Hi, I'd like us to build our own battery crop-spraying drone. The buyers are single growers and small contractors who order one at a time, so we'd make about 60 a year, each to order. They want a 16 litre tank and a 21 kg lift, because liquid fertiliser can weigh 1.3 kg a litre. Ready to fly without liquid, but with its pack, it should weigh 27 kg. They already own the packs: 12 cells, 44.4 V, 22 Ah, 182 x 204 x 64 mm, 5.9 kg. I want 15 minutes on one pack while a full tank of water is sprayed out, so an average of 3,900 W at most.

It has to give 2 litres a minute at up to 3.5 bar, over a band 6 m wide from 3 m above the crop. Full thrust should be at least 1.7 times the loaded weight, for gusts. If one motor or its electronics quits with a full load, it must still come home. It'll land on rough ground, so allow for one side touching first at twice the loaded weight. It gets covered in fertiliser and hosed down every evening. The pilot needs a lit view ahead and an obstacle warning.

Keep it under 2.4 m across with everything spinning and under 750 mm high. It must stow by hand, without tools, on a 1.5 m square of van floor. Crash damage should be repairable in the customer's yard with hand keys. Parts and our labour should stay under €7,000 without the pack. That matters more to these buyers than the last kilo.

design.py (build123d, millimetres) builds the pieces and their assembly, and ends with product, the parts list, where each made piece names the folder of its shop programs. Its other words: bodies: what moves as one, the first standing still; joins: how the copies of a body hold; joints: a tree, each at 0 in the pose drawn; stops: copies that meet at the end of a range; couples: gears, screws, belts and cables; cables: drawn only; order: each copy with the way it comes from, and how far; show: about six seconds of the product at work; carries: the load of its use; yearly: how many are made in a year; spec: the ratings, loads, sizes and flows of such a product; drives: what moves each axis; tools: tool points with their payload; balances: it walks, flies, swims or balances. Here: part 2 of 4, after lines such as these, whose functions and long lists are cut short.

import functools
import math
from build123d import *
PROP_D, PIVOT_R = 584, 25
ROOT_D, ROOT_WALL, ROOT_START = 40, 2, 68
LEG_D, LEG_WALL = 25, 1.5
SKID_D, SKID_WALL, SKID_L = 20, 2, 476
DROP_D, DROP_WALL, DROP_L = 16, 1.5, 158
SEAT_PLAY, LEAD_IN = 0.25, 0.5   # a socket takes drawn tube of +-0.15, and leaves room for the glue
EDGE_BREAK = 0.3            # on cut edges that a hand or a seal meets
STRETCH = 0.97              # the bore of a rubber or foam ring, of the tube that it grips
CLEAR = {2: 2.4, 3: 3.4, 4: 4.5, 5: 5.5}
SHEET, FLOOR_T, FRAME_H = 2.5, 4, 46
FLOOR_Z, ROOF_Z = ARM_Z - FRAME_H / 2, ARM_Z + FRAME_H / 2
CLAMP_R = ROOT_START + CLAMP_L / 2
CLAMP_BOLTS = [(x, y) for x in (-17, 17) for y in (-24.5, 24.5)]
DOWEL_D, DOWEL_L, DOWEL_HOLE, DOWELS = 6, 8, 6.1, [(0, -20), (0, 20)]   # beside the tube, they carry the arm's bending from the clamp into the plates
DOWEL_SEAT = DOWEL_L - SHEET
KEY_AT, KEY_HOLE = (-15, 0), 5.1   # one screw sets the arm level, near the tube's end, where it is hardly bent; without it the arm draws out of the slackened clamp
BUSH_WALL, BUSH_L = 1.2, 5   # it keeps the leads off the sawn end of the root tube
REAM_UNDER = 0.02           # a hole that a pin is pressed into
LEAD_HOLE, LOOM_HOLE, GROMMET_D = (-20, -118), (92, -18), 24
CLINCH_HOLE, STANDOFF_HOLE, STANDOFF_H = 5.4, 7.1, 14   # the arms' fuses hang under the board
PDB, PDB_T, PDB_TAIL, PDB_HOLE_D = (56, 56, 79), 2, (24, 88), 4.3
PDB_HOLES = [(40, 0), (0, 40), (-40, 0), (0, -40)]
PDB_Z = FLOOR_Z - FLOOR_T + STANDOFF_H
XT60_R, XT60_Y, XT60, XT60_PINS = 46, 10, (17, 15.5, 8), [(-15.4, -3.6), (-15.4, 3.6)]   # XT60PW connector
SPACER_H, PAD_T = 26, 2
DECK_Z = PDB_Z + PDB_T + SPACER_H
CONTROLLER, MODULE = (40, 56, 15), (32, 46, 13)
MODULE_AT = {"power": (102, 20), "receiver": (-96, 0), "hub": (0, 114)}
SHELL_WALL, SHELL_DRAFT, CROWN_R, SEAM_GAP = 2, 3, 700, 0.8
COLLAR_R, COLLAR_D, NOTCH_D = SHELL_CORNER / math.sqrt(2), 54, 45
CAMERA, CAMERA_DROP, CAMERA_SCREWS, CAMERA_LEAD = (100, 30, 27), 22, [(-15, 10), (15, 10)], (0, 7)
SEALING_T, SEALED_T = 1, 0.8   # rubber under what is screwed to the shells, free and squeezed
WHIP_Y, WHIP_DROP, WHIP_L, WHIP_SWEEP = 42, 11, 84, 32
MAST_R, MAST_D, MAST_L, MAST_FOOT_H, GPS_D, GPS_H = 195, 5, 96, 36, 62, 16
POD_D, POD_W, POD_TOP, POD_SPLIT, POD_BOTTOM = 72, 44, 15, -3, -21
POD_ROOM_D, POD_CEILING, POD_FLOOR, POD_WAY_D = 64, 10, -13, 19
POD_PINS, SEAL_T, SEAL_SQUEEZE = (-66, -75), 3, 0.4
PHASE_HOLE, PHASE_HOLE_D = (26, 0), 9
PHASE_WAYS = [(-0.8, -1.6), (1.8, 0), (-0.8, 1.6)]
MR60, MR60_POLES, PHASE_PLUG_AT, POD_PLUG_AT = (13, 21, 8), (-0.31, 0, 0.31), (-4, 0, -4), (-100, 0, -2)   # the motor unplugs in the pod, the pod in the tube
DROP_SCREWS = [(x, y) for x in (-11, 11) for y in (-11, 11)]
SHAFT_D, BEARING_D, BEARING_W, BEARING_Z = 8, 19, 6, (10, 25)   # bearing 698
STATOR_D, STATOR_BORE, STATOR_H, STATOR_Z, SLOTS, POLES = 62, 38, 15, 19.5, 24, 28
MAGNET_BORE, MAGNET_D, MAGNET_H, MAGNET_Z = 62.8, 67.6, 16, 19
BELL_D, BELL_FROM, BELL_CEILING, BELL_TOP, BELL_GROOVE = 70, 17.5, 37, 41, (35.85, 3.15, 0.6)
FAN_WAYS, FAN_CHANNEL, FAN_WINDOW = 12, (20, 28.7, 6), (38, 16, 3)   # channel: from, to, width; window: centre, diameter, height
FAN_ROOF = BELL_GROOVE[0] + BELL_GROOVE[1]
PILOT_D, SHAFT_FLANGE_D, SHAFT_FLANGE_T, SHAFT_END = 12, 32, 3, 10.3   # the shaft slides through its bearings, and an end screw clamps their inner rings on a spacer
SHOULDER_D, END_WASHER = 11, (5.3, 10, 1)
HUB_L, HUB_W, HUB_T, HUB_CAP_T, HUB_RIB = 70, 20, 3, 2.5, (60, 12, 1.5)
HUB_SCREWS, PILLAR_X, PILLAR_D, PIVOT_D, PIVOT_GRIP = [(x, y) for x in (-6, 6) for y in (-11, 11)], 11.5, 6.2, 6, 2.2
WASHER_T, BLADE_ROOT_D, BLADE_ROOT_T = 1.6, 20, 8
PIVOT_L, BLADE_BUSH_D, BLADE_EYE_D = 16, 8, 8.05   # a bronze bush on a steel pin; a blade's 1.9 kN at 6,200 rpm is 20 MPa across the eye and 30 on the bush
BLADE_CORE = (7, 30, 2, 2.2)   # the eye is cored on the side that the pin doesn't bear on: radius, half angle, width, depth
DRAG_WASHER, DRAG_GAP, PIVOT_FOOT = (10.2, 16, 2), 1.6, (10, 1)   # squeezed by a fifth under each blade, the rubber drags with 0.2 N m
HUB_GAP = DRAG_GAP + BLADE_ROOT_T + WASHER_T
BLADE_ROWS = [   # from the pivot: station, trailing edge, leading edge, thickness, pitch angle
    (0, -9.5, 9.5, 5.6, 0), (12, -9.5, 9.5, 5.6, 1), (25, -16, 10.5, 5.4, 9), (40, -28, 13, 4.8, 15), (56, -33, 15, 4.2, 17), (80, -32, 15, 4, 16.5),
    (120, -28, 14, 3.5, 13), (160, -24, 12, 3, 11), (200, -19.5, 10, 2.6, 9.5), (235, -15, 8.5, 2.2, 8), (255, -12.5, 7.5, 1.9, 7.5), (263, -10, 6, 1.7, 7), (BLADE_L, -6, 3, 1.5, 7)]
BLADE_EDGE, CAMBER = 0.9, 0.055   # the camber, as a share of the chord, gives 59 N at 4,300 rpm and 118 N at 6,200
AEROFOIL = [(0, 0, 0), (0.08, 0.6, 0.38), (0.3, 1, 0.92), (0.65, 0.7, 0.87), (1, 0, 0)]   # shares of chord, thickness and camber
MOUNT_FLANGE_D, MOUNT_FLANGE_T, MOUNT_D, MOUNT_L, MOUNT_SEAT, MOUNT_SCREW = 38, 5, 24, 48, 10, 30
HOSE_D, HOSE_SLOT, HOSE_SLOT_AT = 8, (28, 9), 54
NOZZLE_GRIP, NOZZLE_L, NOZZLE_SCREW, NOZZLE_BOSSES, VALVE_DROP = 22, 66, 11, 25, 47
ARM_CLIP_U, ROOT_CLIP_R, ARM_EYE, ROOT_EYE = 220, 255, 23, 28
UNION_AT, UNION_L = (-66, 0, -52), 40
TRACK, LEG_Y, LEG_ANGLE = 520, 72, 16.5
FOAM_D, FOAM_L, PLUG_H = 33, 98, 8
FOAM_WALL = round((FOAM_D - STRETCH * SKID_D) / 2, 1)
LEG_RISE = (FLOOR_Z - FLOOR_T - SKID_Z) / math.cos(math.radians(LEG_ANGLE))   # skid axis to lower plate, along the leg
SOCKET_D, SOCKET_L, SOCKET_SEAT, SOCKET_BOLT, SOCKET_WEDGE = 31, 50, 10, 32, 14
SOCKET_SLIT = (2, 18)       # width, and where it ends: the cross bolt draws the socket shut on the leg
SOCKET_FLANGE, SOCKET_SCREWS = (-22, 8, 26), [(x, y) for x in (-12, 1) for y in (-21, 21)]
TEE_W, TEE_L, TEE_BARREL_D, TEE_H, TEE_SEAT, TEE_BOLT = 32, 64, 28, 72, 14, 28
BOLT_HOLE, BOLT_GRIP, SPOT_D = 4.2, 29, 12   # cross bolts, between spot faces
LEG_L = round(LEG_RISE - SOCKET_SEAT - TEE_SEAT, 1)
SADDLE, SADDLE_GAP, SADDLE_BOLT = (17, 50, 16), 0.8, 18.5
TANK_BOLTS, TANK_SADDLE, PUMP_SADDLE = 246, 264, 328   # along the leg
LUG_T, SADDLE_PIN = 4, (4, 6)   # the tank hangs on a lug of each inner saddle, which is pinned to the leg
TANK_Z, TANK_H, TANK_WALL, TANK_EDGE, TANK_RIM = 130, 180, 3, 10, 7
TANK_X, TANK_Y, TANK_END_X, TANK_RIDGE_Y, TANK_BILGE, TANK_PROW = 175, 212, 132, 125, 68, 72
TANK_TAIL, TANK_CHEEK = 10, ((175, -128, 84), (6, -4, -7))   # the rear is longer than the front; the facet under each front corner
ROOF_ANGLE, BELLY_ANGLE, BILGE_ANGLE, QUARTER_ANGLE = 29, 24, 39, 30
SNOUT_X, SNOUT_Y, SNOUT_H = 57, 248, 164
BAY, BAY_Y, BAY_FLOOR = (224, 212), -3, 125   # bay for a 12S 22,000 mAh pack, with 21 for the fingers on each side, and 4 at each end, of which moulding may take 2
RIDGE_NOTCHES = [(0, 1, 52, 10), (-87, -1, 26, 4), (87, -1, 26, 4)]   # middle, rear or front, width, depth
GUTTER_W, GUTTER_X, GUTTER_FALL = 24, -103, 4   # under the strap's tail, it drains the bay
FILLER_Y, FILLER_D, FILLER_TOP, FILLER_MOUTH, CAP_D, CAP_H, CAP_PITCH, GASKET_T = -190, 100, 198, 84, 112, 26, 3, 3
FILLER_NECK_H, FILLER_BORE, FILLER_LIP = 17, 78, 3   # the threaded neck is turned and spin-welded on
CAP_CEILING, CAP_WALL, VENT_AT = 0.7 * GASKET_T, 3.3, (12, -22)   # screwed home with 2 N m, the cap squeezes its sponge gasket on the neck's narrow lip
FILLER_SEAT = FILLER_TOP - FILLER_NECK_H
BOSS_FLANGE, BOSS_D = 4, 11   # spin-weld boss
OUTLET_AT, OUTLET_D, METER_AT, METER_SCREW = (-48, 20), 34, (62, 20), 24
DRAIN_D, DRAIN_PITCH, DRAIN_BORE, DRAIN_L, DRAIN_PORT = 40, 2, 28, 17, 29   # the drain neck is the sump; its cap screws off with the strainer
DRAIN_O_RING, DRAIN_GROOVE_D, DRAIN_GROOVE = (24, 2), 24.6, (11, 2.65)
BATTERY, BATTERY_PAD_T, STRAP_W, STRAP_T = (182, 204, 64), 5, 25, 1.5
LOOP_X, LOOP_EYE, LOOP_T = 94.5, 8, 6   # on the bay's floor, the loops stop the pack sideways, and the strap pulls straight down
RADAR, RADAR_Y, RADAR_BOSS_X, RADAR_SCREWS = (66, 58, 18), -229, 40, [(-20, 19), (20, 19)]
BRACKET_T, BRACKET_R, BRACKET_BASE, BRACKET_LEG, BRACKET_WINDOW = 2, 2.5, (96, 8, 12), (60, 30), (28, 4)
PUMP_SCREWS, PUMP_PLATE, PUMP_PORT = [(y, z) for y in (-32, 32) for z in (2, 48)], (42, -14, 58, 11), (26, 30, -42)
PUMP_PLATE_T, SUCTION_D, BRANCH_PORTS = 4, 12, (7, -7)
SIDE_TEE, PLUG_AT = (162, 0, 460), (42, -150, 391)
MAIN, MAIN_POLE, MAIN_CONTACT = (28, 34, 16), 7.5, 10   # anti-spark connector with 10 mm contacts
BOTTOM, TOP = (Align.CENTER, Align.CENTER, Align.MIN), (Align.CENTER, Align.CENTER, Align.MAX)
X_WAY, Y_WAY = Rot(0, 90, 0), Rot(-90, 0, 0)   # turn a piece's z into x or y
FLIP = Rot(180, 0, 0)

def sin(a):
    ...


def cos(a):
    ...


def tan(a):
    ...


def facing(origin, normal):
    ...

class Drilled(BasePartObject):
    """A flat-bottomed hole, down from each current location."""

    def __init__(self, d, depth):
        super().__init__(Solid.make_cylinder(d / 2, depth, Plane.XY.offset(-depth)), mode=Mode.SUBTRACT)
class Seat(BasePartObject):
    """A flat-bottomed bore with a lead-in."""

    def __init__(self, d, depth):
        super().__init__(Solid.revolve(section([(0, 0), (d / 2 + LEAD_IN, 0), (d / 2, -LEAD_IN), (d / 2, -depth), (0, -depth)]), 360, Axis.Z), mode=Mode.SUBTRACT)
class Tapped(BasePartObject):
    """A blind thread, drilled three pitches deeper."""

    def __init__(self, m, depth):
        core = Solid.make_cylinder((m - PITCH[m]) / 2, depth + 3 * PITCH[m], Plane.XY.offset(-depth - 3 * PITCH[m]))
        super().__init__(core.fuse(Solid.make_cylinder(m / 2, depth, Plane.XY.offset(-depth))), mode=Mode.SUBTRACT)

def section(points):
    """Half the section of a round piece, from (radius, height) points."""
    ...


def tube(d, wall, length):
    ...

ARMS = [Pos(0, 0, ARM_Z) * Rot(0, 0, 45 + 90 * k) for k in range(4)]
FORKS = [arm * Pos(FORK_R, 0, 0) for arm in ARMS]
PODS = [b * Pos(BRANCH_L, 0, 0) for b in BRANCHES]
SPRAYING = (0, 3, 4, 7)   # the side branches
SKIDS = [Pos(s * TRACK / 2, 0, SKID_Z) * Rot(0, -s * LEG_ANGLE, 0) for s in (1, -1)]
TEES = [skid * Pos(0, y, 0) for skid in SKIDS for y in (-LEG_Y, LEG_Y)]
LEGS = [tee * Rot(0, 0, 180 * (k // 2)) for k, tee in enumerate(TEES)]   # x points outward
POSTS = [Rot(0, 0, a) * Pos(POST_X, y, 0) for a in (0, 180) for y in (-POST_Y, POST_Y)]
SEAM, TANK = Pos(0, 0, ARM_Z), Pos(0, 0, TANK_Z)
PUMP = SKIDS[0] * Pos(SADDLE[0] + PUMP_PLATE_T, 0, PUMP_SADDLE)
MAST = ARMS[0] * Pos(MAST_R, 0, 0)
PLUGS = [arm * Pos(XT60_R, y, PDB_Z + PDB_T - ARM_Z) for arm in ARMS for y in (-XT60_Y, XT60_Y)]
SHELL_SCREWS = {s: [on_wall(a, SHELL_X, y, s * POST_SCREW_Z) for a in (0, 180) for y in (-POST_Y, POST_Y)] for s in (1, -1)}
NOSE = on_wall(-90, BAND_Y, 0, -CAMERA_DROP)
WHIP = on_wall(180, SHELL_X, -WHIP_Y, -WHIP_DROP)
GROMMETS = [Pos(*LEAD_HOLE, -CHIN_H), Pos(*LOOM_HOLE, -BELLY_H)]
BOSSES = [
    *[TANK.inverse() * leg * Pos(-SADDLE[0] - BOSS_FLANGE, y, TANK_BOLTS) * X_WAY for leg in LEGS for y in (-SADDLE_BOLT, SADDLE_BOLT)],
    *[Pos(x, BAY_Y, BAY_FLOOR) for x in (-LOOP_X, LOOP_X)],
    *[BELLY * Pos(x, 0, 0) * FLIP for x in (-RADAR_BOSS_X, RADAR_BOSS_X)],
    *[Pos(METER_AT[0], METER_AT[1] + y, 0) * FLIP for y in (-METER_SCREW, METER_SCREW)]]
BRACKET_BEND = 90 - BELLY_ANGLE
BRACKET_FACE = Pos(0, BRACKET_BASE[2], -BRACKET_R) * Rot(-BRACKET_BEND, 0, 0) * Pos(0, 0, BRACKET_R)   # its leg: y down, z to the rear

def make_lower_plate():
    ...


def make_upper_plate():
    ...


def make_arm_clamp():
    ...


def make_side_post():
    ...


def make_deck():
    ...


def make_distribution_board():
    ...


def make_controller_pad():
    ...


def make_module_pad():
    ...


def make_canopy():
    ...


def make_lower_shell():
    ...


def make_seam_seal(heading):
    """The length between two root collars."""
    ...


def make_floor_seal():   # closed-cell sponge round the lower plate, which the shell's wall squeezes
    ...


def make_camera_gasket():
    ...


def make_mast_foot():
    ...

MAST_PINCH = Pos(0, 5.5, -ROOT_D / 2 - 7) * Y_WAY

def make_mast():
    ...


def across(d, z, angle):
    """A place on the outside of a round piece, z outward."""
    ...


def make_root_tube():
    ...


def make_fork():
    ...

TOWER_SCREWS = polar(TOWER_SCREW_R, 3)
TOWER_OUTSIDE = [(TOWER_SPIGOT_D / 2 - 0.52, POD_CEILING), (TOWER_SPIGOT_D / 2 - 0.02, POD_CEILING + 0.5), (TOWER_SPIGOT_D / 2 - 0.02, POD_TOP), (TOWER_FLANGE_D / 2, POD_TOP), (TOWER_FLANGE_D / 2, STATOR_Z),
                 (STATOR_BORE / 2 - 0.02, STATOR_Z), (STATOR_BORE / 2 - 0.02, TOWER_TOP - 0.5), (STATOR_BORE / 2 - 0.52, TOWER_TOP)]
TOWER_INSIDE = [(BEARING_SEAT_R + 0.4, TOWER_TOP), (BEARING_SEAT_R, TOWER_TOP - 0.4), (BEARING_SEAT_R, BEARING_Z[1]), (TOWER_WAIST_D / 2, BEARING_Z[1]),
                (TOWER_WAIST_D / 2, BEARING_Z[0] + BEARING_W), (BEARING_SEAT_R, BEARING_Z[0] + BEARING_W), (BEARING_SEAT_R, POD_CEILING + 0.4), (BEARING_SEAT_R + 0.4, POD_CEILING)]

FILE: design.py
def make_bearing_tower():
    with BuildPart() as tower:
        revolve(section(TOWER_OUTSIDE + TOWER_INSIDE), Axis.Z)
        with Locations((0, 0, POD_TOP)), Locations(*TOWER_SCREWS), Locations(FLIP):
            Tapped(3, 8)
    return tower.part


BELL_INSIDE = [(MAGNET_D / 2 + 0.33, BELL_FROM), (MAGNET_D / 2 + 0.03, BELL_FROM + 0.3), (MAGNET_D / 2 + 0.03, MAGNET_Z + MAGNET_H), (MAGNET_D / 2 - 1.8, MAGNET_Z + MAGNET_H), (MAGNET_D / 2 - 1.8, BELL_CEILING), (PILOT_D / 2, BELL_CEILING)]
BELL_RIM = [(BELL_D / 2 - EDGE_BREAK, BELL_FROM), (BELL_D / 2, BELL_FROM + EDGE_BREAK)]


def make_bell():   # with its magnets, shaft and hub it is balanced to G6.3 with putty
    z, width, depth = BELL_GROOVE
    r = BELL_D / 2
    with BuildPart() as bell:
        revolve(section([*BELL_INSIDE, (PILOT_D / 2, BELL_TOP), (r - 0.8, BELL_TOP), (r, BELL_TOP - 0.8), (r, z + width), (r - depth, z + width), (r - depth, z), (r, z), *BELL_RIM[::-1]]), Axis.Z)
        with Locations((0, 0, BELL_TOP)), Locations(*HUB_SCREWS):
            Drilled(CLEAR[3], BELL_TOP - BELL_CEILING)
        with BuildSketch(Plane.XY.offset(FAN_ROOF)):
            with PolarLocations((FAN_CHANNEL[0] + FAN_CHANNEL[1]) / 2, FAN_WAYS):
                SlotCenterToCenter(FAN_CHANNEL[1] - FAN_CHANNEL[0], FAN_CHANNEL[2])
        extrude(amount=BELL_CEILING - FAN_ROOF, mode=Mode.SUBTRACT)
        with Locations((0, 0, FAN_ROOF)), PolarLocations(FAN_WINDOW[0], FAN_WAYS):
            Drilled(*FAN_WINDOW[1:])
    return bell.part


SHAFT_FLANGE_Z, SHAFT_TOP, SHAFT_SHOULDER = BELL_CEILING - SHAFT_FLANGE_T, BELL_TOP + 2.5, BEARING_Z[1] + BEARING_W
JOURNAL_R = (SHAFT_D - 0.004) / 2   # h5
SHAFT_JOURNAL = [(JOURNAL_R - 0.5, SHAFT_END), (JOURNAL_R, SHAFT_END + 0.5), (JOURNAL_R, SHAFT_SHOULDER), (SHOULDER_D / 2, SHAFT_SHOULDER), (SHOULDER_D / 2, SHAFT_FLANGE_Z), (SHAFT_FLANGE_D / 2, SHAFT_FLANGE_Z)]
SHAFT_HEAD = [(SHAFT_FLANGE_D / 2, BELL_CEILING), (PILOT_D / 2 + 0.015, BELL_CEILING), (PILOT_D / 2 + 0.015, SHAFT_TOP - 0.5), (PILOT_D / 2 - 0.485, SHAFT_TOP)]
SHAFT_TAP, SHAFT_TAP_L = Pos(0, 0, SHAFT_END) * FLIP, 8
SPACER_BORE, SPACER_L = SHAFT_D + 0.1, BEARING_Z[1] - BEARING_Z[0] - BEARING_W


def make_motor_shaft():
    with BuildPart() as shaft:
        revolve(section([(0, SHAFT_END), *SHAFT_JOURNAL, *SHAFT_HEAD, (0, SHAFT_TOP)]), Axis.Z)
        with Locations(SHAFT_TAP):
            Tapped(5, SHAFT_TAP_L)
        with Locations((0, 0, BELL_CEILING)), Locations(*HUB_SCREWS):
            Drilled(3, SHAFT_FLANGE_T)
    return shaft.part


def make_bearing_spacer():   # picked 0.01 shorter than the tower's waist, which preloads the bearings
    with BuildPart() as spacer:
        revolve(tube(SHOULDER_D, (SHOULDER_D - SPACER_BORE) / 2, SPACER_L), Axis.Z)
    return spacer.part


# ---------------------------------------------------------------- propeller
def make_hub_plate():
    with BuildPart() as hub:
        with BuildSketch() as outline:
            SlotOverall(HUB_L, HUB_W)
            RectangleRounded(21, 31, 4)
            fillet([v for v in outline.vertices() if abs(v.X) < 12 and abs(abs(v.Y) - HUB_W / 2) < 0.01], 1.4)
            Circle(PILOT_D / 2 + 0.05, mode=Mode.SUBTRACT)
            with Locations(*HUB_SCREWS):
                Circle(CLEAR[3] / 2, mode=Mode.SUBTRACT)
        extrude(amount=HUB_T)
        with Locations((0, 0, HUB_T)):
            with GridLocations(2 * PIVOT_R, 0, 2, 1):
                Cylinder(PIVOT_FOOT[0] / 2, PIVOT_FOOT[1], align=BOTTOM)
                Cylinder((PIVOT_D - REAM_UNDER) / 2, 2 * HUB_T, mode=Mode.SUBTRACT)
            with GridLocations(2 * PILLAR_X, 0, 2, 1):
                Cylinder(PILLAR_D / 2, HUB_GAP, align=BOTTOM)
                with Locations((0, 0, HUB_GAP)):
                    Tapped(3, 7)
    return hub.part


def make_hub_cap():
    with BuildPart() as cap:
        with BuildSketch():
            SlotOverall(HUB_L, HUB_W)
        extrude(amount=HUB_CAP_T)
        with BuildSketch(Plane.XY.offset(HUB_CAP_T)):
            SlotOverall(*HUB_RIB[:2])
        extrude(amount=HUB_RIB[2])
        with Locations(FLIP):
            with GridLocations(2 * PIVOT_R, 0, 2, 1):
                Drilled(PIVOT_D + 0.1, PIVOT_GRIP + 0.3)
            with GridLocations(2 * PILLAR_X, 0, 2, 1):
                Drilled(CLEAR[3], HUB_CAP_T + HUB_RIB[2])
    return cap.part


def mean_line(trail, lead, angle):
    """The arch of a section over its inclined chord, from the leading edge; it flattens toward the root."""
    rise, chord = CAMBER * (lead - trail) * min(angle / 7, 1), [lead + (trail - lead) * share for share, _, _ in AEROFOIL]
    return [(y, y * tan(angle) + rise * share) for y, (_, _, share) in zip(chord, AEROFOIL)]


def aerofoil(x, trail, lead, thickness, angle):
    """A section with blunt edges, about its mean line."""
    halves = [(BLADE_EDGE + (thickness - BLADE_EDGE) * share) / 2 for _, share, _ in AEROFOIL]
    upper, lower = ([Vector(x, y, z + side * half) for (y, z), half in zip(mean_line(trail, lead, angle), halves)] for side in (1, -1))
    knots = [0, 0.15, 0.4, 0.7, 1]
    return Wire([Edge.make_spline(upper, parameters=knots), Edge.make_line(upper[-1], lower[-1]), Edge.make_spline(lower, parameters=knots), Edge.make_line(lower[0], upper[0])])


def even(rows, count):
    """Rows at even steps, on curves that pass through the given ones and never overshoot them."""
    steps = [math.dist(a[:3], b[:3]) for a, b in zip(rows, rows[1:])]
    rates = [[(v - u) / h for u, v in zip(a, b)] for a, b, h in zip(rows, rows[1:], steps)]
    slopes = [rates[0], *([2 * p * q / (p + q) if p * q > 0 else 0 for p, q in zip(a, b)] for a, b in zip(rates, rates[1:])), rates[-1]]
    out = []
    for i in range(count):
        s, k = i * sum(steps) / (count - 1), 0
        while k < len(steps) - 1 and s > steps[k]:
            s, k = s - steps[k], k + 1
        t, h = s / steps[k], steps[k]
        out.append([(1 + 2 * t) * (1 - t) ** 2 * a + t * (1 - t) ** 2 * h * p + t * t * (3 - 2 * t) * b + t * t * (t - 1) * h * q for a, b, p, q in zip(rows[k], rows[k + 1], slopes[k], slopes[k + 1])])
    return out


BLADE_SECTIONS = even(BLADE_ROWS, 28)


@functools.cache
def blade_body():
    wing = Solid.make_loft([aerofoil(*row) for row in BLADE_SECTIONS])
    half, rim = BLADE_ROOT_T / 2, BLADE_ROOT_D / 2 - BLADE_ROOT_T / 2 * tan(1.5)
    with BuildPart() as blade:
        add(wing)
        revolve(section([(0, -half), (rim, -half), (BLADE_ROOT_D / 2, 0), (rim, half), (0, half)]), Axis.Z)
        Cylinder(BLADE_EYE_D / 2, BLADE_ROOT_T, mode=Mode.SUBTRACT)
        with BuildSketch(Plane.XY.offset(half), Plane(FLIP).offset(half)):
            SlotArc(Edge.make_circle(BLADE_CORE[0], start_angle=-BLADE_CORE[1], end_angle=BLADE_CORE[1]), BLADE_CORE[2])
        extrude(amount=-BLADE_CORE[3], mode=Mode.SUBTRACT)
    return blade.part


# The two blades of a rotor are paired within 0.05 g and balanced together
def make_blade_ccw():
    return blade_body()


def make_blade_cw():
    other = blade_body()
    with BuildPart() as blade:
        add(other)
        mirror(about=Plane.XZ, mode=Mode.REPLACE)
    return blade.part


# ---------------------------------------------------------------- drop nozzles
MOUNT_OUTSIDE = [(MOUNT_D / 2 - 0.8, -MOUNT_L), (MOUNT_D / 2, 0.8 - MOUNT_L), (MOUNT_D / 2, -MOUNT_FLANGE_T), (MOUNT_FLANGE_D / 2 - EDGE_BREAK, -MOUNT_FLANGE_T), (MOUNT_FLANGE_D / 2, EDGE_BREAK - MOUNT_FLANGE_T)]
MOUNT_RIM = [(MOUNT_FLANGE_D / 2 - EDGE_BREAK, 0), (MOUNT_FLANGE_D / 2, -EDGE_BREAK)]
DROP_SEAT_R = (DROP_D + SEAT_PLAY) / 2
MOUNT_INSIDE = [(DROP_SEAT_R + LEAD_IN, -MOUNT_L), (DROP_SEAT_R, LEAD_IN - MOUNT_L), (DROP_SEAT_R, -MOUNT_SEAT)]
MOUNT_PIN = across(MOUNT_D, -MOUNT_SCREW, 0)
DROP_HOLES = [across(DROP_D, MOUNT_SEAT - MOUNT_SCREW, 0), *[across(DROP_D, NOZZLE_GRIP - NOZZLE_SCREW - DROP_L, a) for a in (90, 270)]]


def make_drop_mount():
    with BuildPart() as mount:
        revolve(section([(0, 0), (0, -MOUNT_SEAT), *MOUNT_INSIDE[::-1], *MOUNT_OUTSIDE, *MOUNT_RIM[::-1]]), Axis.Z)
        with Locations(*DROP_SCREWS):
            Drilled(CLEAR[3], MOUNT_FLANGE_T)
        with Locations(MOUNT_PIN):
            Drilled(3, 6)
    return mount.part


def make_drop_rod():
    with BuildPart() as rod:
        revolve(Pos(0, 0, -DROP_L) * tube(DROP_D, DROP_WALL, DROP_L), Axis.Z)
        with Locations(*DROP_HOLES):
            Drilled(3.1, 3)
        with BuildSketch(Plane.YZ):   # the hose enters here and runs down inside
            with Locations((0, -HOSE_SLOT_AT)):
                SlotOverall(*HOSE_SLOT, rotation=90)
        extrude(amount=-DROP_D, mode=Mode.SUBTRACT)
    return rod.part


# ---------------------------------------------------------------- landing gear
LEG_HOLES = [across(LEG_D, z - TEE_SEAT, 90) for z in (TEE_BOLT, LEG_RISE - SOCKET_BOLT)]
LEG_PIN_HOLE = across(LEG_D, TANK_SADDLE - TEE_SEAT, 180)
SKID_HOLES = [across(SKID_D, SKID_L / 2 + y, 0) for y in (-LEG_Y, LEG_Y)]
SOCKET_TOP = Rot(0, LEG_ANGLE, 0)
SOCKET_CROSSING, TEE_CROSSINGS = (-SOCKET_BOLT, 270), [(TEE_BOLT, 270), (0, 0)]   # height and side of each cross bolt


def spot_faces(z, side):
    """Where the head of a cross bolt bears, and where its nut does."""
    return [across(BOLT_GRIP, z, side + turn) for turn in (0, 180)]


def make_leg():
    with BuildPart() as leg:
        revolve(tube(LEG_D, LEG_WALL, LEG_L), Axis.Z)
        with Locations(*LEG_HOLES):
            Drilled(BOLT_HOLE, LEG_D)
        with Locations(LEG_PIN_HOLE):
            Drilled(SADDLE_PIN[0] + 0.1, 2 * LEG_WALL)
    return leg.part


def make_skid():
    with BuildPart() as skid:
        revolve(tube(SKID_D, SKID_WALL, SKID_L), Axis.Z)
        with Locations(*SKID_HOLES):
            Drilled(BOLT_HOLE, SKID_D)
    return skid.part


def make_foam_sleeve():
    with BuildPart() as foam:
        revolve(tube(FOAM_D, FOAM_WALL, FOAM_L), Axis.Z)
    return foam.part


def make_leg_socket():
    inner, outer, half = SOCKET_FLANGE
    with BuildPart() as socket:
        with BuildSketch(Plane.XY.offset(-SOCKET_WEDGE)) as outline:
            Polygon((inner, -half), (outer, -half), (SOCKET_D / 2 + 0.5, -8), (SOCKET_D / 2 + 0.5, 8), (outer, half), (inner, half), align=None)
            fillet(outline.vertices(), 4)
        extrude(amount=2 * SOCKET_WEDGE)
        split(bisect_by=Plane(SOCKET_TOP), keep=Keep.BOTTOM)
        with Locations(Pos(0, 0, -SOCKET_L) * FLIP):
            Cylinder(SOCKET_D / 2, SOCKET_L - SOCKET_WEDGE, align=TOP)
            Seat(LEG_D + SEAT_PLAY, SOCKET_L - SOCKET_SEAT)
        with BuildSketch(Plane.YZ):
            with Locations((0, -SOCKET_L)):
                SlotOverall(2 * (SOCKET_L - SOCKET_SLIT[1]), SOCKET_SLIT[0], rotation=90)
        extrude(amount=-SOCKET_D, mode=Mode.SUBTRACT)
        with Locations(SOCKET_TOP), Locations(*SOCKET_SCREWS):
            Tapped(4, 8.5)
        with Locations(*spot_faces(*SOCKET_CROSSING)):
            Cylinder(SPOT_D / 2, 3, align=BOTTOM, mode=Mode.SUBTRACT)
            Drilled(BOLT_HOLE, BOLT_GRIP / 2)
    return socket.part


def make_skid_tee():
    with BuildPart() as tee:
        with BuildSketch(Plane.XZ):
            Circle(TEE_W / 2)
            Rectangle(TEE_W, TEE_W / 2, align=(Align.CENTER, Align.MIN))
        extrude(amount=TEE_W / 2, both=True)
        Cylinder(TEE_BARREL_D / 2, TEE_L, rotation=(90, 0, 0))
        with Locations(*[facing((0, s * TEE_L / 2, 0), (0, s, 0)) for s in (-1, 1)]):
            Seat(SKID_D + SEAT_PLAY, TEE_L / 2)
        with Locations((0, 0, TEE_H)):
            Cylinder(SOCKET_D / 2, TEE_H - TEE_W / 2, align=TOP)
            Seat(LEG_D + SEAT_PLAY, TEE_H - TEE_SEAT)
        with Locations(*[face for crossing in TEE_CROSSINGS for face in spot_faces(*crossing)]):
            Cylinder(SPOT_D / 2, 3, align=BOTTOM, mode=Mode.SUBTRACT)
            Drilled(BOLT_HOLE, BOLT_GRIP / 2)
    return tee.part


def saddle_outline():
    high, wide, _ = SADDLE
    with BuildSketch() as outline:
        with Locations((SADDLE_GAP / 2, 0)):
            Rectangle(high - SADDLE_GAP / 2, wide, align=(Align.MIN, Align.CENTER))
        fillet(outline.vertices(), 2)
        Circle(LEG_D / 2, mode=Mode.SUBTRACT)
    return outline.sketch


SADDLE_BACK = Pos(SADDLE[0], 0, 0) * X_WAY
SADDLE_HOLES = [Pos(0, y, 0) * SADDLE_BACK for y in (-SADDLE_BOLT, SADDLE_BOLT)]
LUG_HOLES = [Pos(0, 0, TANK_BOLTS - TANK_SADDLE) * hole for hole in SADDLE_HOLES]


def make_saddle():
    outline = saddle_outline()
    with BuildPart() as saddle:
        extrude(outline, SADDLE[2] / 2, both=True)
        with Locations(*SADDLE_HOLES):
            Drilled(CLEAR[5], SADDLE[0])
    return saddle.part


def make_tank_saddle():
    high, wide, thick = SADDLE
    outline, drop = saddle_outline(), TANK_SADDLE - TANK_BOLTS
    with BuildPart() as saddle:
        extrude(Pos(0, 0, -drop - thick / 2) * outline, drop + thick)
        with Locations((high - LUG_T, 0, -thick / 2)):
            Box(high, wide, drop, align=(Align.MAX, Align.CENTER, Align.MAX), mode=Mode.SUBTRACT)
        with Locations(*SADDLE_HOLES):
            Drilled(5, high)
        with Locations(*LUG_HOLES):
            Drilled(CLEAR[5], LUG_T)
        with Locations(SADDLE_BACK):
            Drilled(SADDLE_PIN[0] - REAM_UNDER, high)
    return saddle.part


# ---------------------------------------------------------------- tank and what it carries
def faceted(faces, inset):
    """The round-edged body behind these (point, outward normal) faces, smaller all round by inset."""
    with BuildPart() as body:
        Box(1000, 1000, 1000)
        for point, normal in faces:
            split(bisect_by=Plane(point, z_dir=normal).offset(-inset), keep=Keep.BOTTOM)
        fillet(body.edges(), TANK_EDGE - inset)
    return body.part


@functools.cache
def tank_form(inset):
    flank = BOSSES[0].position
    end = {-1: -TANK_Y, 1: TANK_Y + TANK_TAIL}
    (cheek_x, cheek_y, cheek_z), lean = TANK_CHEEK
    belly = [((0, end[s], TANK_PROW), (0, s * sin(BELLY_ANGLE), -cos(BELLY_ANGLE))) for s in (-1, 1)]
    faces = [((0, 0, TANK_H), (0, 0, 1)), ((0, 0, 0), (0, 0, -1)), *belly]
    for s in (-1, 1):
        faces += [((s * flank.X, 0, flank.Z), (s * cos(LEG_ANGLE), 0, sin(LEG_ANGLE))), ((s * TANK_X, 0, 0), (s, 0, 0)), ((s * TANK_X, 0, TANK_BILGE), (s * cos(BILGE_ANGLE), 0, -sin(BILGE_ANGLE))),
                  ((0, end[s], 0), (0, s, 0)), ((0, end[s] - s * (TANK_Y - TANK_RIDGE_Y), TANK_H), (0, s * sin(ROOF_ANGLE), cos(ROOF_ANGLE))),
                  ((s * cheek_x, cheek_y, cheek_z), (s * lean[0], *lean[1:])),
                  *[((s * TANK_END_X, end[q], 0), (s * cos(QUARTER_ANGLE), q * sin(QUARTER_ANGLE), 0)) for q in (-1, 1)]]
    hull = faceted(faces, inset)
    snout = faceted([belly[0], ((0, 0, SNOUT_H), (0, 0, 1)), ((0, -SNOUT_Y, 0), (0, -1, 0)), ((0, -TANK_RIDGE_Y, 0), (0, 1, 0)), *[((s * SNOUT_X, 0, 0), (s, 0, 0)) for s in (-1, 1)]], inset)
    with BuildPart() as bay:
        with Locations((0, BAY_Y, BAY_FLOOR - inset)):
            Box(BAY[0] + 2 * inset, BAY[1] + 2 * inset, TANK_H, align=BOTTOM)
        fillet(bay.edges(), TANK_EDGE + inset)
    with BuildPart() as notch:
        for x, side, wide, deep in RIDGE_NOTCHES:
            with Locations((x, side * TANK_RIDGE_Y, TANK_H - deep - inset)):
                Box(wide + 2 * inset, TANK_RIDGE_Y, TANK_H, align=BOTTOM)
        fillet(notch.edges().filter_by(Axis.Y), 6 + inset)
    with BuildPart() as gutter:
        with Locations((-TANK_X / 4, 0, -inset)):
            Box(TANK_X, GUTTER_W + 2 * inset, TANK_H, align=BOTTOM)
        fillet(gutter.edges().filter_by(Axis.X), 6 + inset)
    with BuildPart() as form:
        add(hull)
        add(bay.part, mode=Mode.SUBTRACT)
        fillet(form.edges(Select.NEW), TANK_RIM - inset)
        add(notch.part, mode=Mode.SUBTRACT)
        fillet(form.edges(Select.NEW), 3.5 - inset)
        with Locations(Pos(GUTTER_X, BAY_Y, BAY_FLOOR) * Rot(0, -GUTTER_FALL, 0)):
            add(gutter.part, mode=Mode.SUBTRACT)
        fillet(form.edges(Select.NEW), 5 - inset)
        add(snout)
        fillet(form.edges(Select.NEW), 3 + inset)
        with Locations((0, FILLER_Y, FILLER_SEAT - inset)):
            Cylinder(FILLER_D / 2 - inset, FILLER_SEAT - BAY_FLOOR + TANK_EDGE - inset, align=TOP)
        fillet(form.edges(Select.NEW), 2 + inset)
    return form.part


OUTLET = Pos(*OUTLET_AT, 0) * FLIP


def make_tank():
    outside, inside = tank_form(0), tank_form(TANK_WALL)
    with BuildPart() as tank:
        add(outside)
        add(inside, mode=Mode.SUBTRACT)
        with Locations((0, FILLER_Y, FILLER_SEAT)):
            Drilled(FILLER_MOUTH, 2 * TANK_WALL)
        with Locations(*BOSSES):
            Drilled(BOSS_D, 1.5 * TANK_WALL)
        with Locations(OUTLET):
            Drilled(OUTLET_D, 2 * TANK_WALL)
    return tank.part


FILLER_OUTSIDE = [(FILLER_MOUTH / 2 - 0.6, -FILLER_NECK_H - TANK_WALL), (FILLER_MOUTH / 2 - 0.1, 0.5 - FILLER_NECK_H - TANK_WALL), (FILLER_MOUTH / 2 - 0.1, -FILLER_NECK_H), (FILLER_D / 2, -FILLER_NECK_H),
                  (FILLER_D / 2, -2), (FILLER_D / 2 - 2, 0)]
FILLER_INSIDE = [(FILLER_D / 2 - 2 - FILLER_LIP, 0), (FILLER_BORE / 2, -4)]


def make_filler_neck():   # M100 x 3
    with BuildPart() as neck:
        revolve(section([*FILLER_OUTSIDE, *FILLER_INSIDE, (FILLER_BORE / 2, -FILLER_NECK_H - TANK_WALL)]), Axis.Z)
    return neck.part


def make_cap_gasket():   # closed-cell EPDM sponge
    with BuildPart() as gasket:
        revolve(tube(FILLER_D + 1, (FILLER_D - FILLER_BORE - 1) / 2, GASKET_T), Axis.Z)
    return gasket.part


BRACKET_HOLES = [(x, RADAR[1] / 2 + 3 - y) for x, y in RADAR_SCREWS]


def make_radar_bracket():
    wide, front, back = BRACKET_BASE
    with BuildPart() as bracket:
        with BuildSketch() as base:
            Polygon((-wide / 2, -front), (wide / 2, -front), (wide / 2, back - 4), (BRACKET_LEG[0] / 2, back - 4), (BRACKET_LEG[0] / 2, back), (-BRACKET_LEG[0] / 2, back), (-BRACKET_LEG[0] / 2, back - 4), (-wide / 2, back - 4), align=None)
            fillet([v for v in base.vertices() if abs(v.X) > wide / 2 - 1], 4)
            with Locations((0, back)):
                RectangleRounded(BRACKET_WINDOW[0], 2 * BRACKET_WINDOW[1], 2, mode=Mode.SUBTRACT)
            with GridLocations(2 * RADAR_BOSS_X, 0, 2, 1):
                Circle(CLEAR[5] / 2, mode=Mode.SUBTRACT)
        extrude(amount=BRACKET_T)
        revolve(bracket.faces().group_by(Axis.Y)[-1], Axis((0, back, -BRACKET_R), (-1, 0, 0)), BRACKET_BEND)
        with BuildSketch(Plane(BRACKET_FACE)) as leg:
            Rectangle(*BRACKET_LEG, align=(Align.CENTER, Align.MIN))
            fillet(leg.vertices().group_by(Axis.Y)[-1], 4)
            RectangleRounded(BRACKET_WINDOW[0], 2 * BRACKET_WINDOW[1], 2, mode=Mode.SUBTRACT)
            with Locations(*BRACKET_HOLES):
                Circle(CLEAR[4] / 2, mode=Mode.SUBTRACT)
        extrude(amount=BRACKET_T)
    return bracket.part


PUMP_PLATE_BOLTS = [(y + q, 0) for y in (-LEG_Y, LEG_Y) for q in (-SADDLE_BOLT, SADDLE_BOLT)]


def make_pump_plate():
    half, low, high, bar = PUMP_PLATE
    with BuildPart() as plate:
        with BuildSketch() as outline:
            Rectangle(2 * LEG_Y + SADDLE[1] + 4, 2 * bar)
            with Locations((0, (low + high) / 2)):
                Rectangle(2 * half, high - low + 12)
            fillet(outline.vertices(), 4)
            with Locations(*PUMP_PLATE_BOLTS):
                Circle(CLEAR[5] / 2, mode=Mode.SUBTRACT)
            with Locations(*PUMP_SCREWS):
                Circle(2, mode=Mode.SUBTRACT)
        extrude(amount=PUMP_PLATE_T)
    return plate.part


# ---------------------------------------------------------------- bought parts
def round_part(points):
    with BuildPart() as part:
        revolve(section(points), Axis.Z)
    return part.part


def ring(bore, d, h):
    return round_part([(bore / 2, 0), (d / 2, 0), (d / 2, h), (bore / 2, h)])

@functools.cache
def screw(m, length, button=False):
    """ISO 4762, or ISO 7380 with a button head."""
    d, h, key = ({3: (5.7, 1.65, 2), 4: (7.6, 2.2, 2.5), 5: (9.5, 2.75, 3)} if button else {2: (3.8, 2, 1.5), 3: (5.5, 3, 2.5), 4: (7, 4, 3), 5: (8.5, 5, 4)})[m]
    crown = [(d / 2, 0.15 * h), (0.42 * d, 0.55 * h), (0.22 * d, h)] if button else [(d / 2, 0.9 * h), (0.45 * d, h)]
    with BuildPart() as part:
        revolve(section([(0, -length), (0.38 * m, -length), (m / 2, 0.12 * m - length), (m / 2, 0), (d / 2, 0), *crown, (0, h)]), Axis.Z)
        with BuildSketch(Plane.XY.offset(h)):
            RegularPolygon(key / 2, 6, major_radius=False)
        extrude(amount=-0.55 * h, mode=Mode.SUBTRACT)
    return part.part


def nut(m, flats, h, collar=0):
    with BuildPart() as part:
        with BuildSketch():
            RegularPolygon(flats / 2, 6, major_radius=False)
        extrude(amount=h)
        if collar:
            Cylinder(0.47 * flats, h + collar, align=BOTTOM)
        Cylinder(m / 2, h + collar, align=BOTTOM, mode=Mode.SUBTRACT)
    return part.part


def dowel(d, length):
    return round_part([(0, 0), (0.4 * d, 0), (d / 2, 0.1 * d), (d / 2, length - 0.1 * d), (0.4 * d, length), (0, length)])


def make_o_ring(bore, cord):
    with BuildPart() as part:
        Torus((bore + cord) / 2, cord / 2)
    return part.part


def make_spacer():
    with BuildPart() as part:
        with BuildSketch():
            RegularPolygon(3.5, 6, major_radius=False)
        extrude(amount=SPACER_H)
        Cylinder(2, 8, align=TOP)
        with Locations((0, 0, SPACER_H)):
            Drilled(4, 8)
    return part.part


def make_phase_grommet():
    with BuildPart() as part:
        Cylinder(PHASE_HOLE_D / 2 + SEAL_SQUEEZE, POD_TOP - POD_CEILING, align=BOTTOM)
        with Locations((0, 0, POD_TOP - POD_CEILING)), Locations(*PHASE_WAYS):
            Drilled(2.5, POD_TOP - POD_CEILING)
    return part.part


def make_tube_bush():
    r = ROOT_D / 2 - ROOT_WALL
    return round_part([(r - 0.4, -BUSH_WALL), (ROOT_D / 2 - 0.5, -BUSH_WALL), (ROOT_D / 2 - 0.5, 0), (r, 0), (r, BUSH_L - 0.4), (r - 0.4, BUSH_L), (r - BUSH_WALL, BUSH_L), (r - BUSH_WALL, -0.4)])


def make_stator():
    with BuildPart() as part:
        revolve(tube(STATOR_BORE + 7, 3.5, STATOR_H), Axis.Z)
        with BuildSketch():
            with PolarLocations(STATOR_D / 2 - 5, SLOTS):
                Rectangle(9.6, 3)
        extrude(amount=STATOR_H)
        with BuildSketch(Plane.XY.offset(-2)):
            with PolarLocations(STATOR_D / 2 - 4.4, SLOTS):
                Rectangle(6.2, 5.6)
        extrude(amount=STATOR_H + 4)
    return part.part


def make_magnet_ring():
    with BuildPart() as part:
        with BuildSketch():
            Circle(MAGNET_D / 2)
            Circle(MAGNET_D / 2 - 1, mode=Mode.SUBTRACT)
            with PolarLocations(MAGNET_BORE / 2 + 0.8, POLES):
                Rectangle(1.6, 5.6)
        extrude(amount=MAGNET_H)
    return part.part


def make_case(size):
    """A cased avionics unit with a row of sockets along each long side."""
    with BuildPart() as part:
        with BuildSketch():
            RectangleRounded(size[0], size[1], 3)
        extrude(amount=size[2])
        chamfer(part.faces().sort_by(Axis.Z)[-1].edges(), 0.8)
        with Locations((0, 0, size[2] / 2)), GridLocations(size[0], size[1] / 4, 2, 3):
            Box(4, size[1] / 5, 5, mode=Mode.SUBTRACT)
    return part.part


def make_connector(size, socket, pins=(), poles=(-0.23, 0.23)):
    """One half of a keyed connector, of which the socket is the live one; the halves meet at x = 0."""
    long, wide, high = size
    with BuildPart() as part:
        with BuildSketch(Plane.YZ) as face:
            Rectangle(wide, high, align=(Align.CENTER, Align.MIN))
            chamfer(face.vertices().group_by(Axis.X)[-1], high / 4)
        extrude(amount=-long if socket else long * 0.7)
        with Locations(*[Pos(0, share * wide, high / 2) * X_WAY for share in poles]):
            Cylinder(high / 4, long * 0.45, align=TOP, mode=Mode.SUBTRACT if socket else Mode.ADD)
        for pin in pins:
            with Locations(pin):
                Cylinder(1.25, PDB_T + 1, align=TOP)
    return part.part


def make_main_connector(live):
    """The battery's half has its contacts sunk in a nose, which enters the shroud round the aircraft's pins."""
    long, wide, high = MAIN
    with BuildPart() as part:
        with BuildSketch(Plane.YZ) as face:
            Rectangle(wide, high)
            chamfer(face.vertices().group_by(Axis.X)[-1], high / 4)
        extrude(amount=long / 2 if live else -long)
        extrude(offset(Plane.YZ * face.sketch_local, -1.5, kind=Kind.INTERSECTION), -long / 2, mode=Mode.ADD if live else Mode.SUBTRACT)
        with Locations(*[Pos(-long / 2, y, 0) * X_WAY for y in (-MAIN_POLE, MAIN_POLE)]):
            Cylinder(MAIN_CONTACT / 2, long / 2 - 1, align=BOTTOM, mode=Mode.SUBTRACT if live else Mode.ADD)
    return part.part


def make_camera():
    wide, high, deep = CAMERA
    with BuildPart() as part:
        with BuildSketch():
            SlotOverall(wide, high)
        extrude(amount=deep)
        fillet(part.faces().sort_by(Axis.Z)[-1].edges(), 2)
        with BuildSketch():
            Polygon((-26, high / 2 - 1), (26, high / 2 - 1), (19, high / 2 + 5), (-19, high / 2 + 5), align=None)
        extrude(amount=deep - 6)
        with Locations((0, 0, deep)):
            Cylinder(8, 5, align=BOTTOM)
            with GridLocations(wide - high, 0, 2, 1):
                Drilled(18, 2)
        with Locations((0, 0, deep + 5)):
            Drilled(9, 1)
        with Locations(*CAMERA_SCREWS), Locations(FLIP):
            Drilled(3, 8)
    return part.part


def make_whip():
    with BuildPart() as part:
        Cylinder(4.5, 12, align=BOTTOM)
        Cylinder(3, 8, align=TOP)
        with Locations((0, 0, 13)):
            Sphere(4.8)
            with Locations(Rot(0, WHIP_SWEEP, 0)):
                Cylinder(4, WHIP_L, align=BOTTOM)
    return part.part


def make_gps():
    with BuildPart() as part:
        with Locations((0, 0, 8)):
            Cylinder(GPS_D / 2, GPS_H, align=BOTTOM)
        fillet(part.edges().filter_by(GeomType.CIRCLE), 7)
        revolve(section([(MAST_D / 2 + 0.05, 0), (4, 0), (4, 5), (14, 8), (0, 8), (0, 6), (MAST_D / 2 + 0.05, 6)]), Axis.Z)
        revolve(Pos(0, 0, GPS_H + 7.4) * tube(42, 1.5, 1), Axis.Z, mode=Mode.SUBTRACT)
    return part.part


def make_radar():
    with BuildPart() as part:
        with BuildSketch():
            RectangleRounded(RADAR[0], RADAR[1], 6)
        extrude(amount=RADAR[2])
        fillet(part.faces().sort_by(Axis.Z)[-1].edges(), 2)
        with Locations(Pos(0, -RADAR[1] / 2, RADAR[2] / 2) * Rot(90, 0, 0)):
            Cone(7, 4, 14, align=BOTTOM)
        with Locations(*RADAR_SCREWS), Locations(FLIP):
            Drilled(4, 8)
    return part.part


def make_cap():
    r, top = FILLER_D / 2, CAP_CEILING + CAP_WALL
    with BuildPart() as part:
        revolve(section([(0, CAP_CEILING), (r, CAP_CEILING), (r, 1 - FILLER_NECK_H), (r + 1, -FILLER_NECK_H), (r + 1, top - CAP_H), (CAP_D / 2, top - CAP_H), (CAP_D / 2 - 2, top), (0, top)]), Axis.Z)
        fillet(part.faces().sort_by(Axis.Z)[-1].edges(), 3)
        with Locations((0, 0, top - CAP_H + 3)), PolarLocations(CAP_D / 2 + 1.5, 24):
            Cylinder(4, CAP_H - 7, align=BOTTOM, mode=Mode.SUBTRACT)
        with Locations((*VENT_AT, top)):
            Drilled(10, top)
    return part.part


def make_vent():
    with BuildPart() as part:
        with BuildSketch():
            RegularPolygon(11, 6)
            Rectangle(34, 4, align=(Align.MIN, Align.CENTER))
            with Locations((42, 0)):
                Circle(10)
                Circle(5.5, mode=Mode.SUBTRACT)
        extrude(amount=2.5)
        Cylinder(8, 10, align=BOTTOM)
        revolve(section([(0, 0), (5, 0), (5, -CAP_WALL), (5.6, -CAP_WALL), (4.5, -CAP_WALL - 3), (0, -CAP_WALL - 3)]), Axis.Z)
        Cylinder(1, 30, mode=Mode.SUBTRACT)
    return part.part


def make_drain_neck():
    return round_part([(DRAIN_BORE / 2, -TANK_WALL), (OUTLET_D / 2, -TANK_WALL), (OUTLET_D / 2, 0), (DRAIN_D / 2 + 4, 0), (DRAIN_D / 2 + 4, 3), (DRAIN_D / 2, 3), (DRAIN_D / 2, DRAIN_L),
                       (DRAIN_BORE / 2 + 1, DRAIN_L), (DRAIN_BORE / 2, DRAIN_L - 1.5)])


def make_outlet():
    spigot, r = DRAIN_BORE / 2 - 0.1, DRAIN_D / 2
    with BuildPart() as part:
        revolve(section([(0, -24), (10, -24), (10, 9), (spigot, 9), (spigot, DRAIN_L), (r, DRAIN_L), (r, 5), (r + 4, 5), (r + 4, DRAIN_L + 3), (10, DRAIN_L + 3), (10, DRAIN_PORT + 10), (0, DRAIN_PORT + 10)]), Axis.Z)
        revolve(Pos(0, 0, DRAIN_GROOVE[0]) * tube(DRAIN_GROOVE_D + 4, 2, DRAIN_GROOVE[1]), Axis.Z, mode=Mode.SUBTRACT)
        with Locations(Pos(26, 0, DRAIN_PORT) * X_WAY):
            Cylinder(8.5, 26, align=TOP)
            Drilled(SUCTION_D, 18)
            Drilled(SUCTION_D - 3, 26)
        with Locations((0, 0, DRAIN_PORT + 6)):
            Drilled(12, DRAIN_PORT + 28)
        with Locations(*[Pos(0, 0, z) for z in (6, -2, -10, -18)]), PolarLocations(0, 2, angular_range=180):
            Box(24, 4, 5, mode=Mode.SUBTRACT)
    return part.part


def make_flow_meter():
    with BuildPart() as part:
        with BuildSketch():
            SlotCenterToCenter(2 * METER_SCREW, 14, rotation=90)
            with GridLocations(0, 2 * METER_SCREW, 1, 2):
                Circle(CLEAR[5] / 2, mode=Mode.SUBTRACT)
        extrude(amount=3)
        Cylinder(17, 26, align=BOTTOM)
        with Locations(Pos(0, 0, 14) * X_WAY):
            Cylinder(SUCTION_D / 2 + 2, 60)
            Cylinder(SUCTION_D / 2, 60, mode=Mode.SUBTRACT)
    return part.part


def make_pump():
    x, y, z = PUMP_PORT
    with BuildPart() as part:
        with Locations((0, 0, 25)):
            Box(4, 76, 60, align=(Align.MIN, Align.CENTER, Align.CENTER))
        with Locations((x, 0, -12)):
            Cylinder(24, 74, align=BOTTOM)
        with BuildSketch(Plane.XY.offset(-12)):
            with Locations((x + 0.5, 0)):
                RectangleRounded(51, 50, 8)
        extrude(amount=-40)
        with Locations((x, 0, -52)):
            Box(26, 30, 9, align=TOP)
        with Locations(Pos(x, 0, z) * Y_WAY):
            Cylinder(6, 2 * y + 16)
            Cylinder(4, 2 * y + 16, mode=Mode.SUBTRACT)
        with Locations((x, 0, 56)):
            Drilled(30.2, 50)
        with Locations((x, 0, 62)):
            Drilled(8.1, 74)
        with Locations(*[Pos(4, *p) * X_WAY for p in PUMP_SCREWS]):
            Drilled(CLEAR[4], 4)
    return part.part


def make_fitting(d, ways, reach):
    """A push-in hose fitting with a port along each way."""
    with BuildPart() as part:
        Sphere(d / 2 + 2.2)
        with Locations(*[facing(Vector(way) * reach, way) for way in ways]):
            Cylinder(d / 2 + 1.5, reach, align=TOP)
            Cylinder(d / 2 + 3.5, 0.7 * reach, align=TOP)
            Drilled(d, 0.6 * reach)
            Drilled(d - 3, reach + 1)
    return part.part


def make_branch():
    """A push-in elbow that parts the pump's flow between two hoses."""
    inlet = make_fitting(SUCTION_D, [(0, -1, 0)], 20)
    with BuildPart() as part:
        add(inlet)
        with BuildSketch(Plane.XY.offset(-4)):
            SlotCenterToCenter(2 * BRANCH_PORTS[0], HOSE_D + 5)
        extrude(amount=24)
        with Locations(facing((0, -20, 0), (0, -1, 0))):
            Drilled(SUCTION_D - 3, 21)
        with Locations(*[(x, 0, 20) for x in BRANCH_PORTS]):
            Drilled(HOSE_D, 12)
            Drilled(HOSE_D - 3, 22)
        Cylinder(2, 2 * BRANCH_PORTS[0], rotation=(0, 90, 0), mode=Mode.SUBTRACT)
    return part.part


NOZZLE_HOLES = [across(NOZZLE_BOSSES, -NOZZLE_SCREW, a) for a in (90, 270)]


def make_nozzle_body():
    with BuildPart() as part:
        revolve(section([(DROP_SEAT_R, 0), (10.5, 0), (10.5, -24), (12, -26), (12, -32), (9, -34), (12, -38), (12, -NOZZLE_L), (9, -NOZZLE_L), (9, -NOZZLE_L - 10), (2.5, -NOZZLE_L - 10),
                         (2.5, -NOZZLE_GRIP - 12), (HOSE_D / 2, -NOZZLE_GRIP - 12), (HOSE_D / 2, -NOZZLE_GRIP), (DROP_SEAT_R, -NOZZLE_GRIP)]), Axis.Z)
        with Locations(facing((-6, 0, -VALVE_DROP), (-1, 0, 0))):   # diaphragm check valve
            Cylinder(10, 10, align=BOTTOM)
            Cylinder(7, 38, align=BOTTOM)
            with Locations((0, 0, 9)):
                Cylinder(14, 17, align=BOTTOM)
                with PolarLocations(14.5, 4, 0):
                    Box(4, 4, 15, align=BOTTOM)
        with Locations(*NOZZLE_HOLES):
            Cylinder(4, 4, align=TOP)
            Drilled(3, 6)
    return part.part


def make_nozzle_cap():
    with BuildPart() as part:
        revolve(section([(9, 0), (13, 0), (14, -14), (9, -20), (7, -20), (6, -28), (1, -28), (2.5, -10), (9, -10)]), Axis.Z)
        with Locations((0, 0, -2)), PolarLocations(14, 2):
            Box(5, 4, 14, align=TOP)
        with Locations((0, 0, -28)):
            Box(14, 1.5, 4, mode=Mode.SUBTRACT)
    return part.part


def make_hose_clip(d, eye, wide):
    with BuildPart() as part:
        with BuildSketch(Plane.YZ):
            Circle(d / 2 + 1.5)
            with Locations((0, -eye + 1)):
                RectangleRounded(12, 15, 3)
            Circle(d / 2, mode=Mode.SUBTRACT)
            with Locations((0, -eye)):
                Circle(HOSE_D / 2 + 0.2, mode=Mode.SUBTRACT)
        extrude(amount=wide / 2, both=True)
    return part.part


def make_battery():
    with BuildPart() as part:
        Box(*BATTERY, align=BOTTOM)
        fillet(part.edges(), 5)
    return part.part


def make_strap_loop():
    with BuildPart() as part:
        with BuildSketch(Plane.YZ):
            RectangleRounded(STRAP_W + 9, 2 * LOOP_EYE, 3, align=(Align.CENTER, Align.MIN))
            with Locations((0, LOOP_EYE)):
                Rectangle(STRAP_W + 1, STRAP_T + 0.5, mode=Mode.SUBTRACT)
        extrude(amount=LOOP_T / 2, both=True)
        Cylinder(2.5, 9, align=TOP)
    return part.part


def make_strap():
    eye, top = BAY_FLOOR + BOSS_FLANGE + LOOP_EYE, BAY_FLOOR + BATTERY_PAD_T + BATTERY[2] + STRAP_T / 2
    edge, outer = (BATTERY[0] + STRAP_T) / 2, LOOP_X + (LOOP_T + STRAP_T) / 2
    half = [(LOOP_X - 2, eye), (outer, eye), (outer, eye + LOOP_EYE), (edge, top - 5), (edge - 1.6, top - 1.6), (edge - 5, top)]
    tail = [(20 - edge, top + 1), (-edge, top + 1), (-165, top - 6), (-205, top - 19), (-232, top - 28)]
    with BuildPart() as part:
        for run in (half + [(-x, z) for x, z in half[::-1]], tail):
            with BuildSketch(Plane.XZ):
                with BuildLine():
                    Polyline(*run)
                    offset(amount=STRAP_T / 2, side=Side.BOTH)
                make_face()
            extrude(amount=STRAP_W / 2, both=True)
        with Locations((10 - edge, 0, top + 2.5), (-135, 0, top - 3)):   # the buckle, and the keeper on the tail
            Box(6, STRAP_W + 4, 6)
    return part.part


def grommet(bore, hole, d, lip, wall):
    return round_part([(bore / 2, -lip), (d / 2, -lip), (d / 2, 0), (hole / 2, 0), (hole / 2, wall), (d / 2, wall), (d / 2, wall + lip), (bore / 2, wall + lip)])


def make_plate_grommet():
    r = GROMMET_D / 2
    return round_part([(9.5, -2), (r - 0.3, -2), (r + 0.7, 0), (r, 0), (r, FLOOR_T), (r + 2.5, FLOOR_T), (r + 2.5, FLOOR_T + 2), (9.5, FLOOR_T + 2)])


def make_skid_plug():
    bore, rim = SKID_D / 2 - SKID_WALL, SKID_D / 2 + 0.5
    ribs = [point for z in (-14, -10, -6) for point in ((bore - 0.5, z), (bore + 0.4, z + 3), (bore - 0.5, z + 3))]
    return round_part([(0, -14), *ribs, (bore, -2), (bore, 0), (rim, 0), (rim, PLUG_H - 3), (rim - 3.5, PLUG_H), (0, PLUG_H)])


def make_collar():
    with BuildPart() as part:
        revolve(section([(STRETCH * ROOT_D / 2, -6), (NOTCH_D / 2, -6), (NOTCH_D / 2, 0), (COLLAR_D / 2, 0), (COLLAR_D / 2, 6), (STRETCH * ROOT_D / 2, 6)]), Axis.Z)
        fillet(part.faces().sort_by(Axis.Z)[-1].outer_wire().edges(), 4)
    return part.part


# ---------------------------------------------------------------- assembly
PUMP_ELBOWS = [PUMP * Pos(PUMP_PORT[0], s * (PUMP_PORT[1] + 16), PUMP_PORT[2]) * Rot(0, 0, 90 - 90 * s) for s in (1, -1)]
SIDE_TEES = [Rot(0, 0, a) * Pos(*SIDE_TEE) for a in (0, 180)]
UNIONS = [PODS[i] * Pos(*UNION_AT) * Rot(0, 10, 0) for i in SPRAYING]
METER = TANK * Pos(*METER_AT, -BOSS_FLANGE) * FLIP
MAIN_PLUG = Pos(*PLUG_AT) * Rot(0, 6, -12)
PHASE_PLUG, POD_PLUG = Pos(*PHASE_PLUG_AT) * Rot(0, 0, 180), Pos(*POD_PLUG_AT)
SADDLES = [leg * Pos(0, 0, TANK_SADDLE) for leg in LEGS] + [leg * Pos(0, 0, PUMP_SADDLE) for leg in LEGS[:2]]
LEG_BOLTS = [leg * Pos(0, 0, LEG_RISE) * spot_faces(*SOCKET_CROSSING)[0] for leg in LEGS] + [tee * spot_faces(*crossing)[0] for crossing in TEE_CROSSINGS for tee in TEES]
MODULES = {name: Pos(*at, FLOOR_Z) * Rot(0, 0, 90 * (name == "hub")) for name, at in MODULE_AT.items()}

if __name__ == "__main__":
    def each(piece, *levels):
        """A copy at every combination of the places, outermost first."""
        places = [Location()]
        for level in levels:
            places = [a * (b if isinstance(b, Location) else Pos(*b)) for a in places for b in (level if isinstance(level, list) else [level])]
        return [place * piece for place in places]

    def up(z):
        return Pos(0, 0, z)

    both_ways, half_turn = [Location(), FLIP], [Location(), Rot(0, 0, 180)]
    clamps = [arm * Pos(CLAMP_R, 0, 0) for arm in ARMS]
    skid_ends = [skid * turn * Pos(0, SKID_L / 2, 0) * Y_WAY for skid in SKIDS for turn in half_turn]
    assembly = Compound(children=[
        up(FLOOR_Z - FLOOR_T) * make_lower_plate(),  # Lower plate-1
        *each(make_plate_grommet(), up(FLOOR_Z - FLOOR_T), [LEAD_HOLE, LOOM_HOLE]),  # Plate grommet
        up(FLOOR_Z - FLOOR_T) * make_floor_seal(),  # Floor seal-1
        up(ROOF_Z) * make_upper_plate(),  # Upper plate-1
        *each(round_part([(2, -0.9), (2.7, -0.9), (2.7, 0), (3.95, 0), (3.95, 2), (2, 2)]), clamps, CLAMP_BOLTS, up(-FRAME_H / 2 - FLOOR_T) * FLIP),  # Clinch nut
        *each(make_arm_clamp(), clamps, both_ways),  # Arm clamp
        *each(dowel(DOWEL_D, DOWEL_L), clamps, both_ways, DOWELS, up(FRAME_H / 2 - DOWEL_SEAT)),  # Root dowel
        *each(screw(5, 8, True), clamps, KEY_AT, up(FRAME_H / 2 + SHEET)),  # Key screw
        *each(screw(4, 55), clamps, CLAMP_BOLTS, up(FRAME_H / 2 + SHEET)),  # Clamp bolt
        *each(make_side_post(), SEAM, POSTS),  # Side post
        *each(screw(3, 8, True), SEAM, [up(FRAME_H / 2 + SHEET), FLIP * up(FRAME_H / 2 + FLOOR_T)], POSTS),  # Post screw
        SEAM * make_canopy(),  # Canopy-1
        SEAM * make_lower_shell(),  # Lower shell-1
        *each(make_seam_seal(0), SEAM, half_turn),  # Side seal
        *each(make_seam_seal(90), SEAM, half_turn),  # End seal
        *each(ring(3, 7, SEALING_T), SEAM, SHELL_SCREWS[1] + SHELL_SCREWS[-1]),  # Shell washer
        *each(screw(3, 8, True), SEAM, SHELL_SCREWS[1] + SHELL_SCREWS[-1], up(SEALED_T)),  # Shell screw
        *each(grommet(19, GROMMET_D, 29, 2, SHELL_WALL), SEAM, GROMMETS),  # Grommet
        *each(make_collar(), ARMS, Pos(COLLAR_R, 0, 0) * X_WAY),  # Root collar
        *each(ring(4, STANDOFF_HOLE, STANDOFF_H), up(FLOOR_Z - FLOOR_T), PDB_HOLES),  # Board standoff
        up(PDB_Z) * make_distribution_board(),  # Distribution board-1
        *each(make_connector(XT60, True, XT60_PINS), PLUGS),  # Arm socket
        *each(make_connector(XT60, False), PLUGS),  # Arm plug
        *each(make_spacer(), up(PDB_Z + PDB_T), PDB_HOLES),  # Deck spacer
        up(DECK_Z) * make_deck(),  # Deck-1
        *each(screw(4, 8, True), up(DECK_Z + SHEET), PDB_HOLES),  # Deck screw
        up(DECK_Z + SHEET) * make_controller_pad(),  # Controller pad-1
        up(DECK_Z + SHEET + PAD_T) * make_case(CONTROLLER),  # Flight controller-1
        *each(make_module_pad(), list(MODULES.values())),  # Module pad
        MODULES["power"] * up(PAD_T) * make_case(MODULE),  # Power module-1
        MODULES["receiver"] * up(PAD_T) * make_case(MODULE),  # Receiver-1
        MODULES["hub"] * up(PAD_T) * make_case(MODULE),  # Bus hub-1
        SEAM * NOSE * make_camera_gasket(),  # Camera gasket-1
        SEAM * NOSE * up(SEALED_T) * make_camera(),  # Camera-1
        *each(round_part([(0, 0), (9, 0), (9, 2), (6, 3), (0, 3.5)]), SEAM * NOSE, [(s * (CAMERA[0] - CAMERA[1]) / 2, 0, SEALED_T + CAMERA[2] - 2) for s in (-1, 1)]),  # Headlamp
        *each(screw(3, 8, True), SEAM * NOSE, CAMERA_SCREWS, up(-SHELL_WALL) * FLIP),  # Camera screw
        SEAM * WHIP * ring(6, 10, SEALING_T),  # Antenna washer-1
        SEAM * WHIP * up(SEALED_T) * make_whip(),  # Rod antenna-1
        SEAM * WHIP * up(-SHELL_WALL) * FLIP * nut(6, 10, 3.2),  # Antenna nut-1
        MAST * make_mast_foot(),  # Mast foot-1
        MAST * MAST_PINCH * screw(3, 16),  # Mast screw-1
        MAST * MAST_PINCH * up(-11) * FLIP * nut(3, 5.5, 2.4, 1.6),  # Mast nut-1
        MAST * up(MAST_FOOT_H - 12) * make_mast(),  # Mast-1
        MAST * up(MAST_FOOT_H - 12 + MAST_L - 6) * make_gps(),  # Satellite antenna-1
        *each(make_root_tube(), ARMS, Pos(ROOT_START, 0, 0) * X_WAY),  # Root tube
        *each(make_tube_bush(), ARMS, Pos(ROOT_START, 0, 0) * X_WAY),  # Tube bush
        *each(make_hose_clip(ROOT_D, ROOT_EYE, 5), ARMS, (ROOT_CLIP_R, 0, 0)),  # Root clip
        *each(make_fork(), FORKS),  # Fork
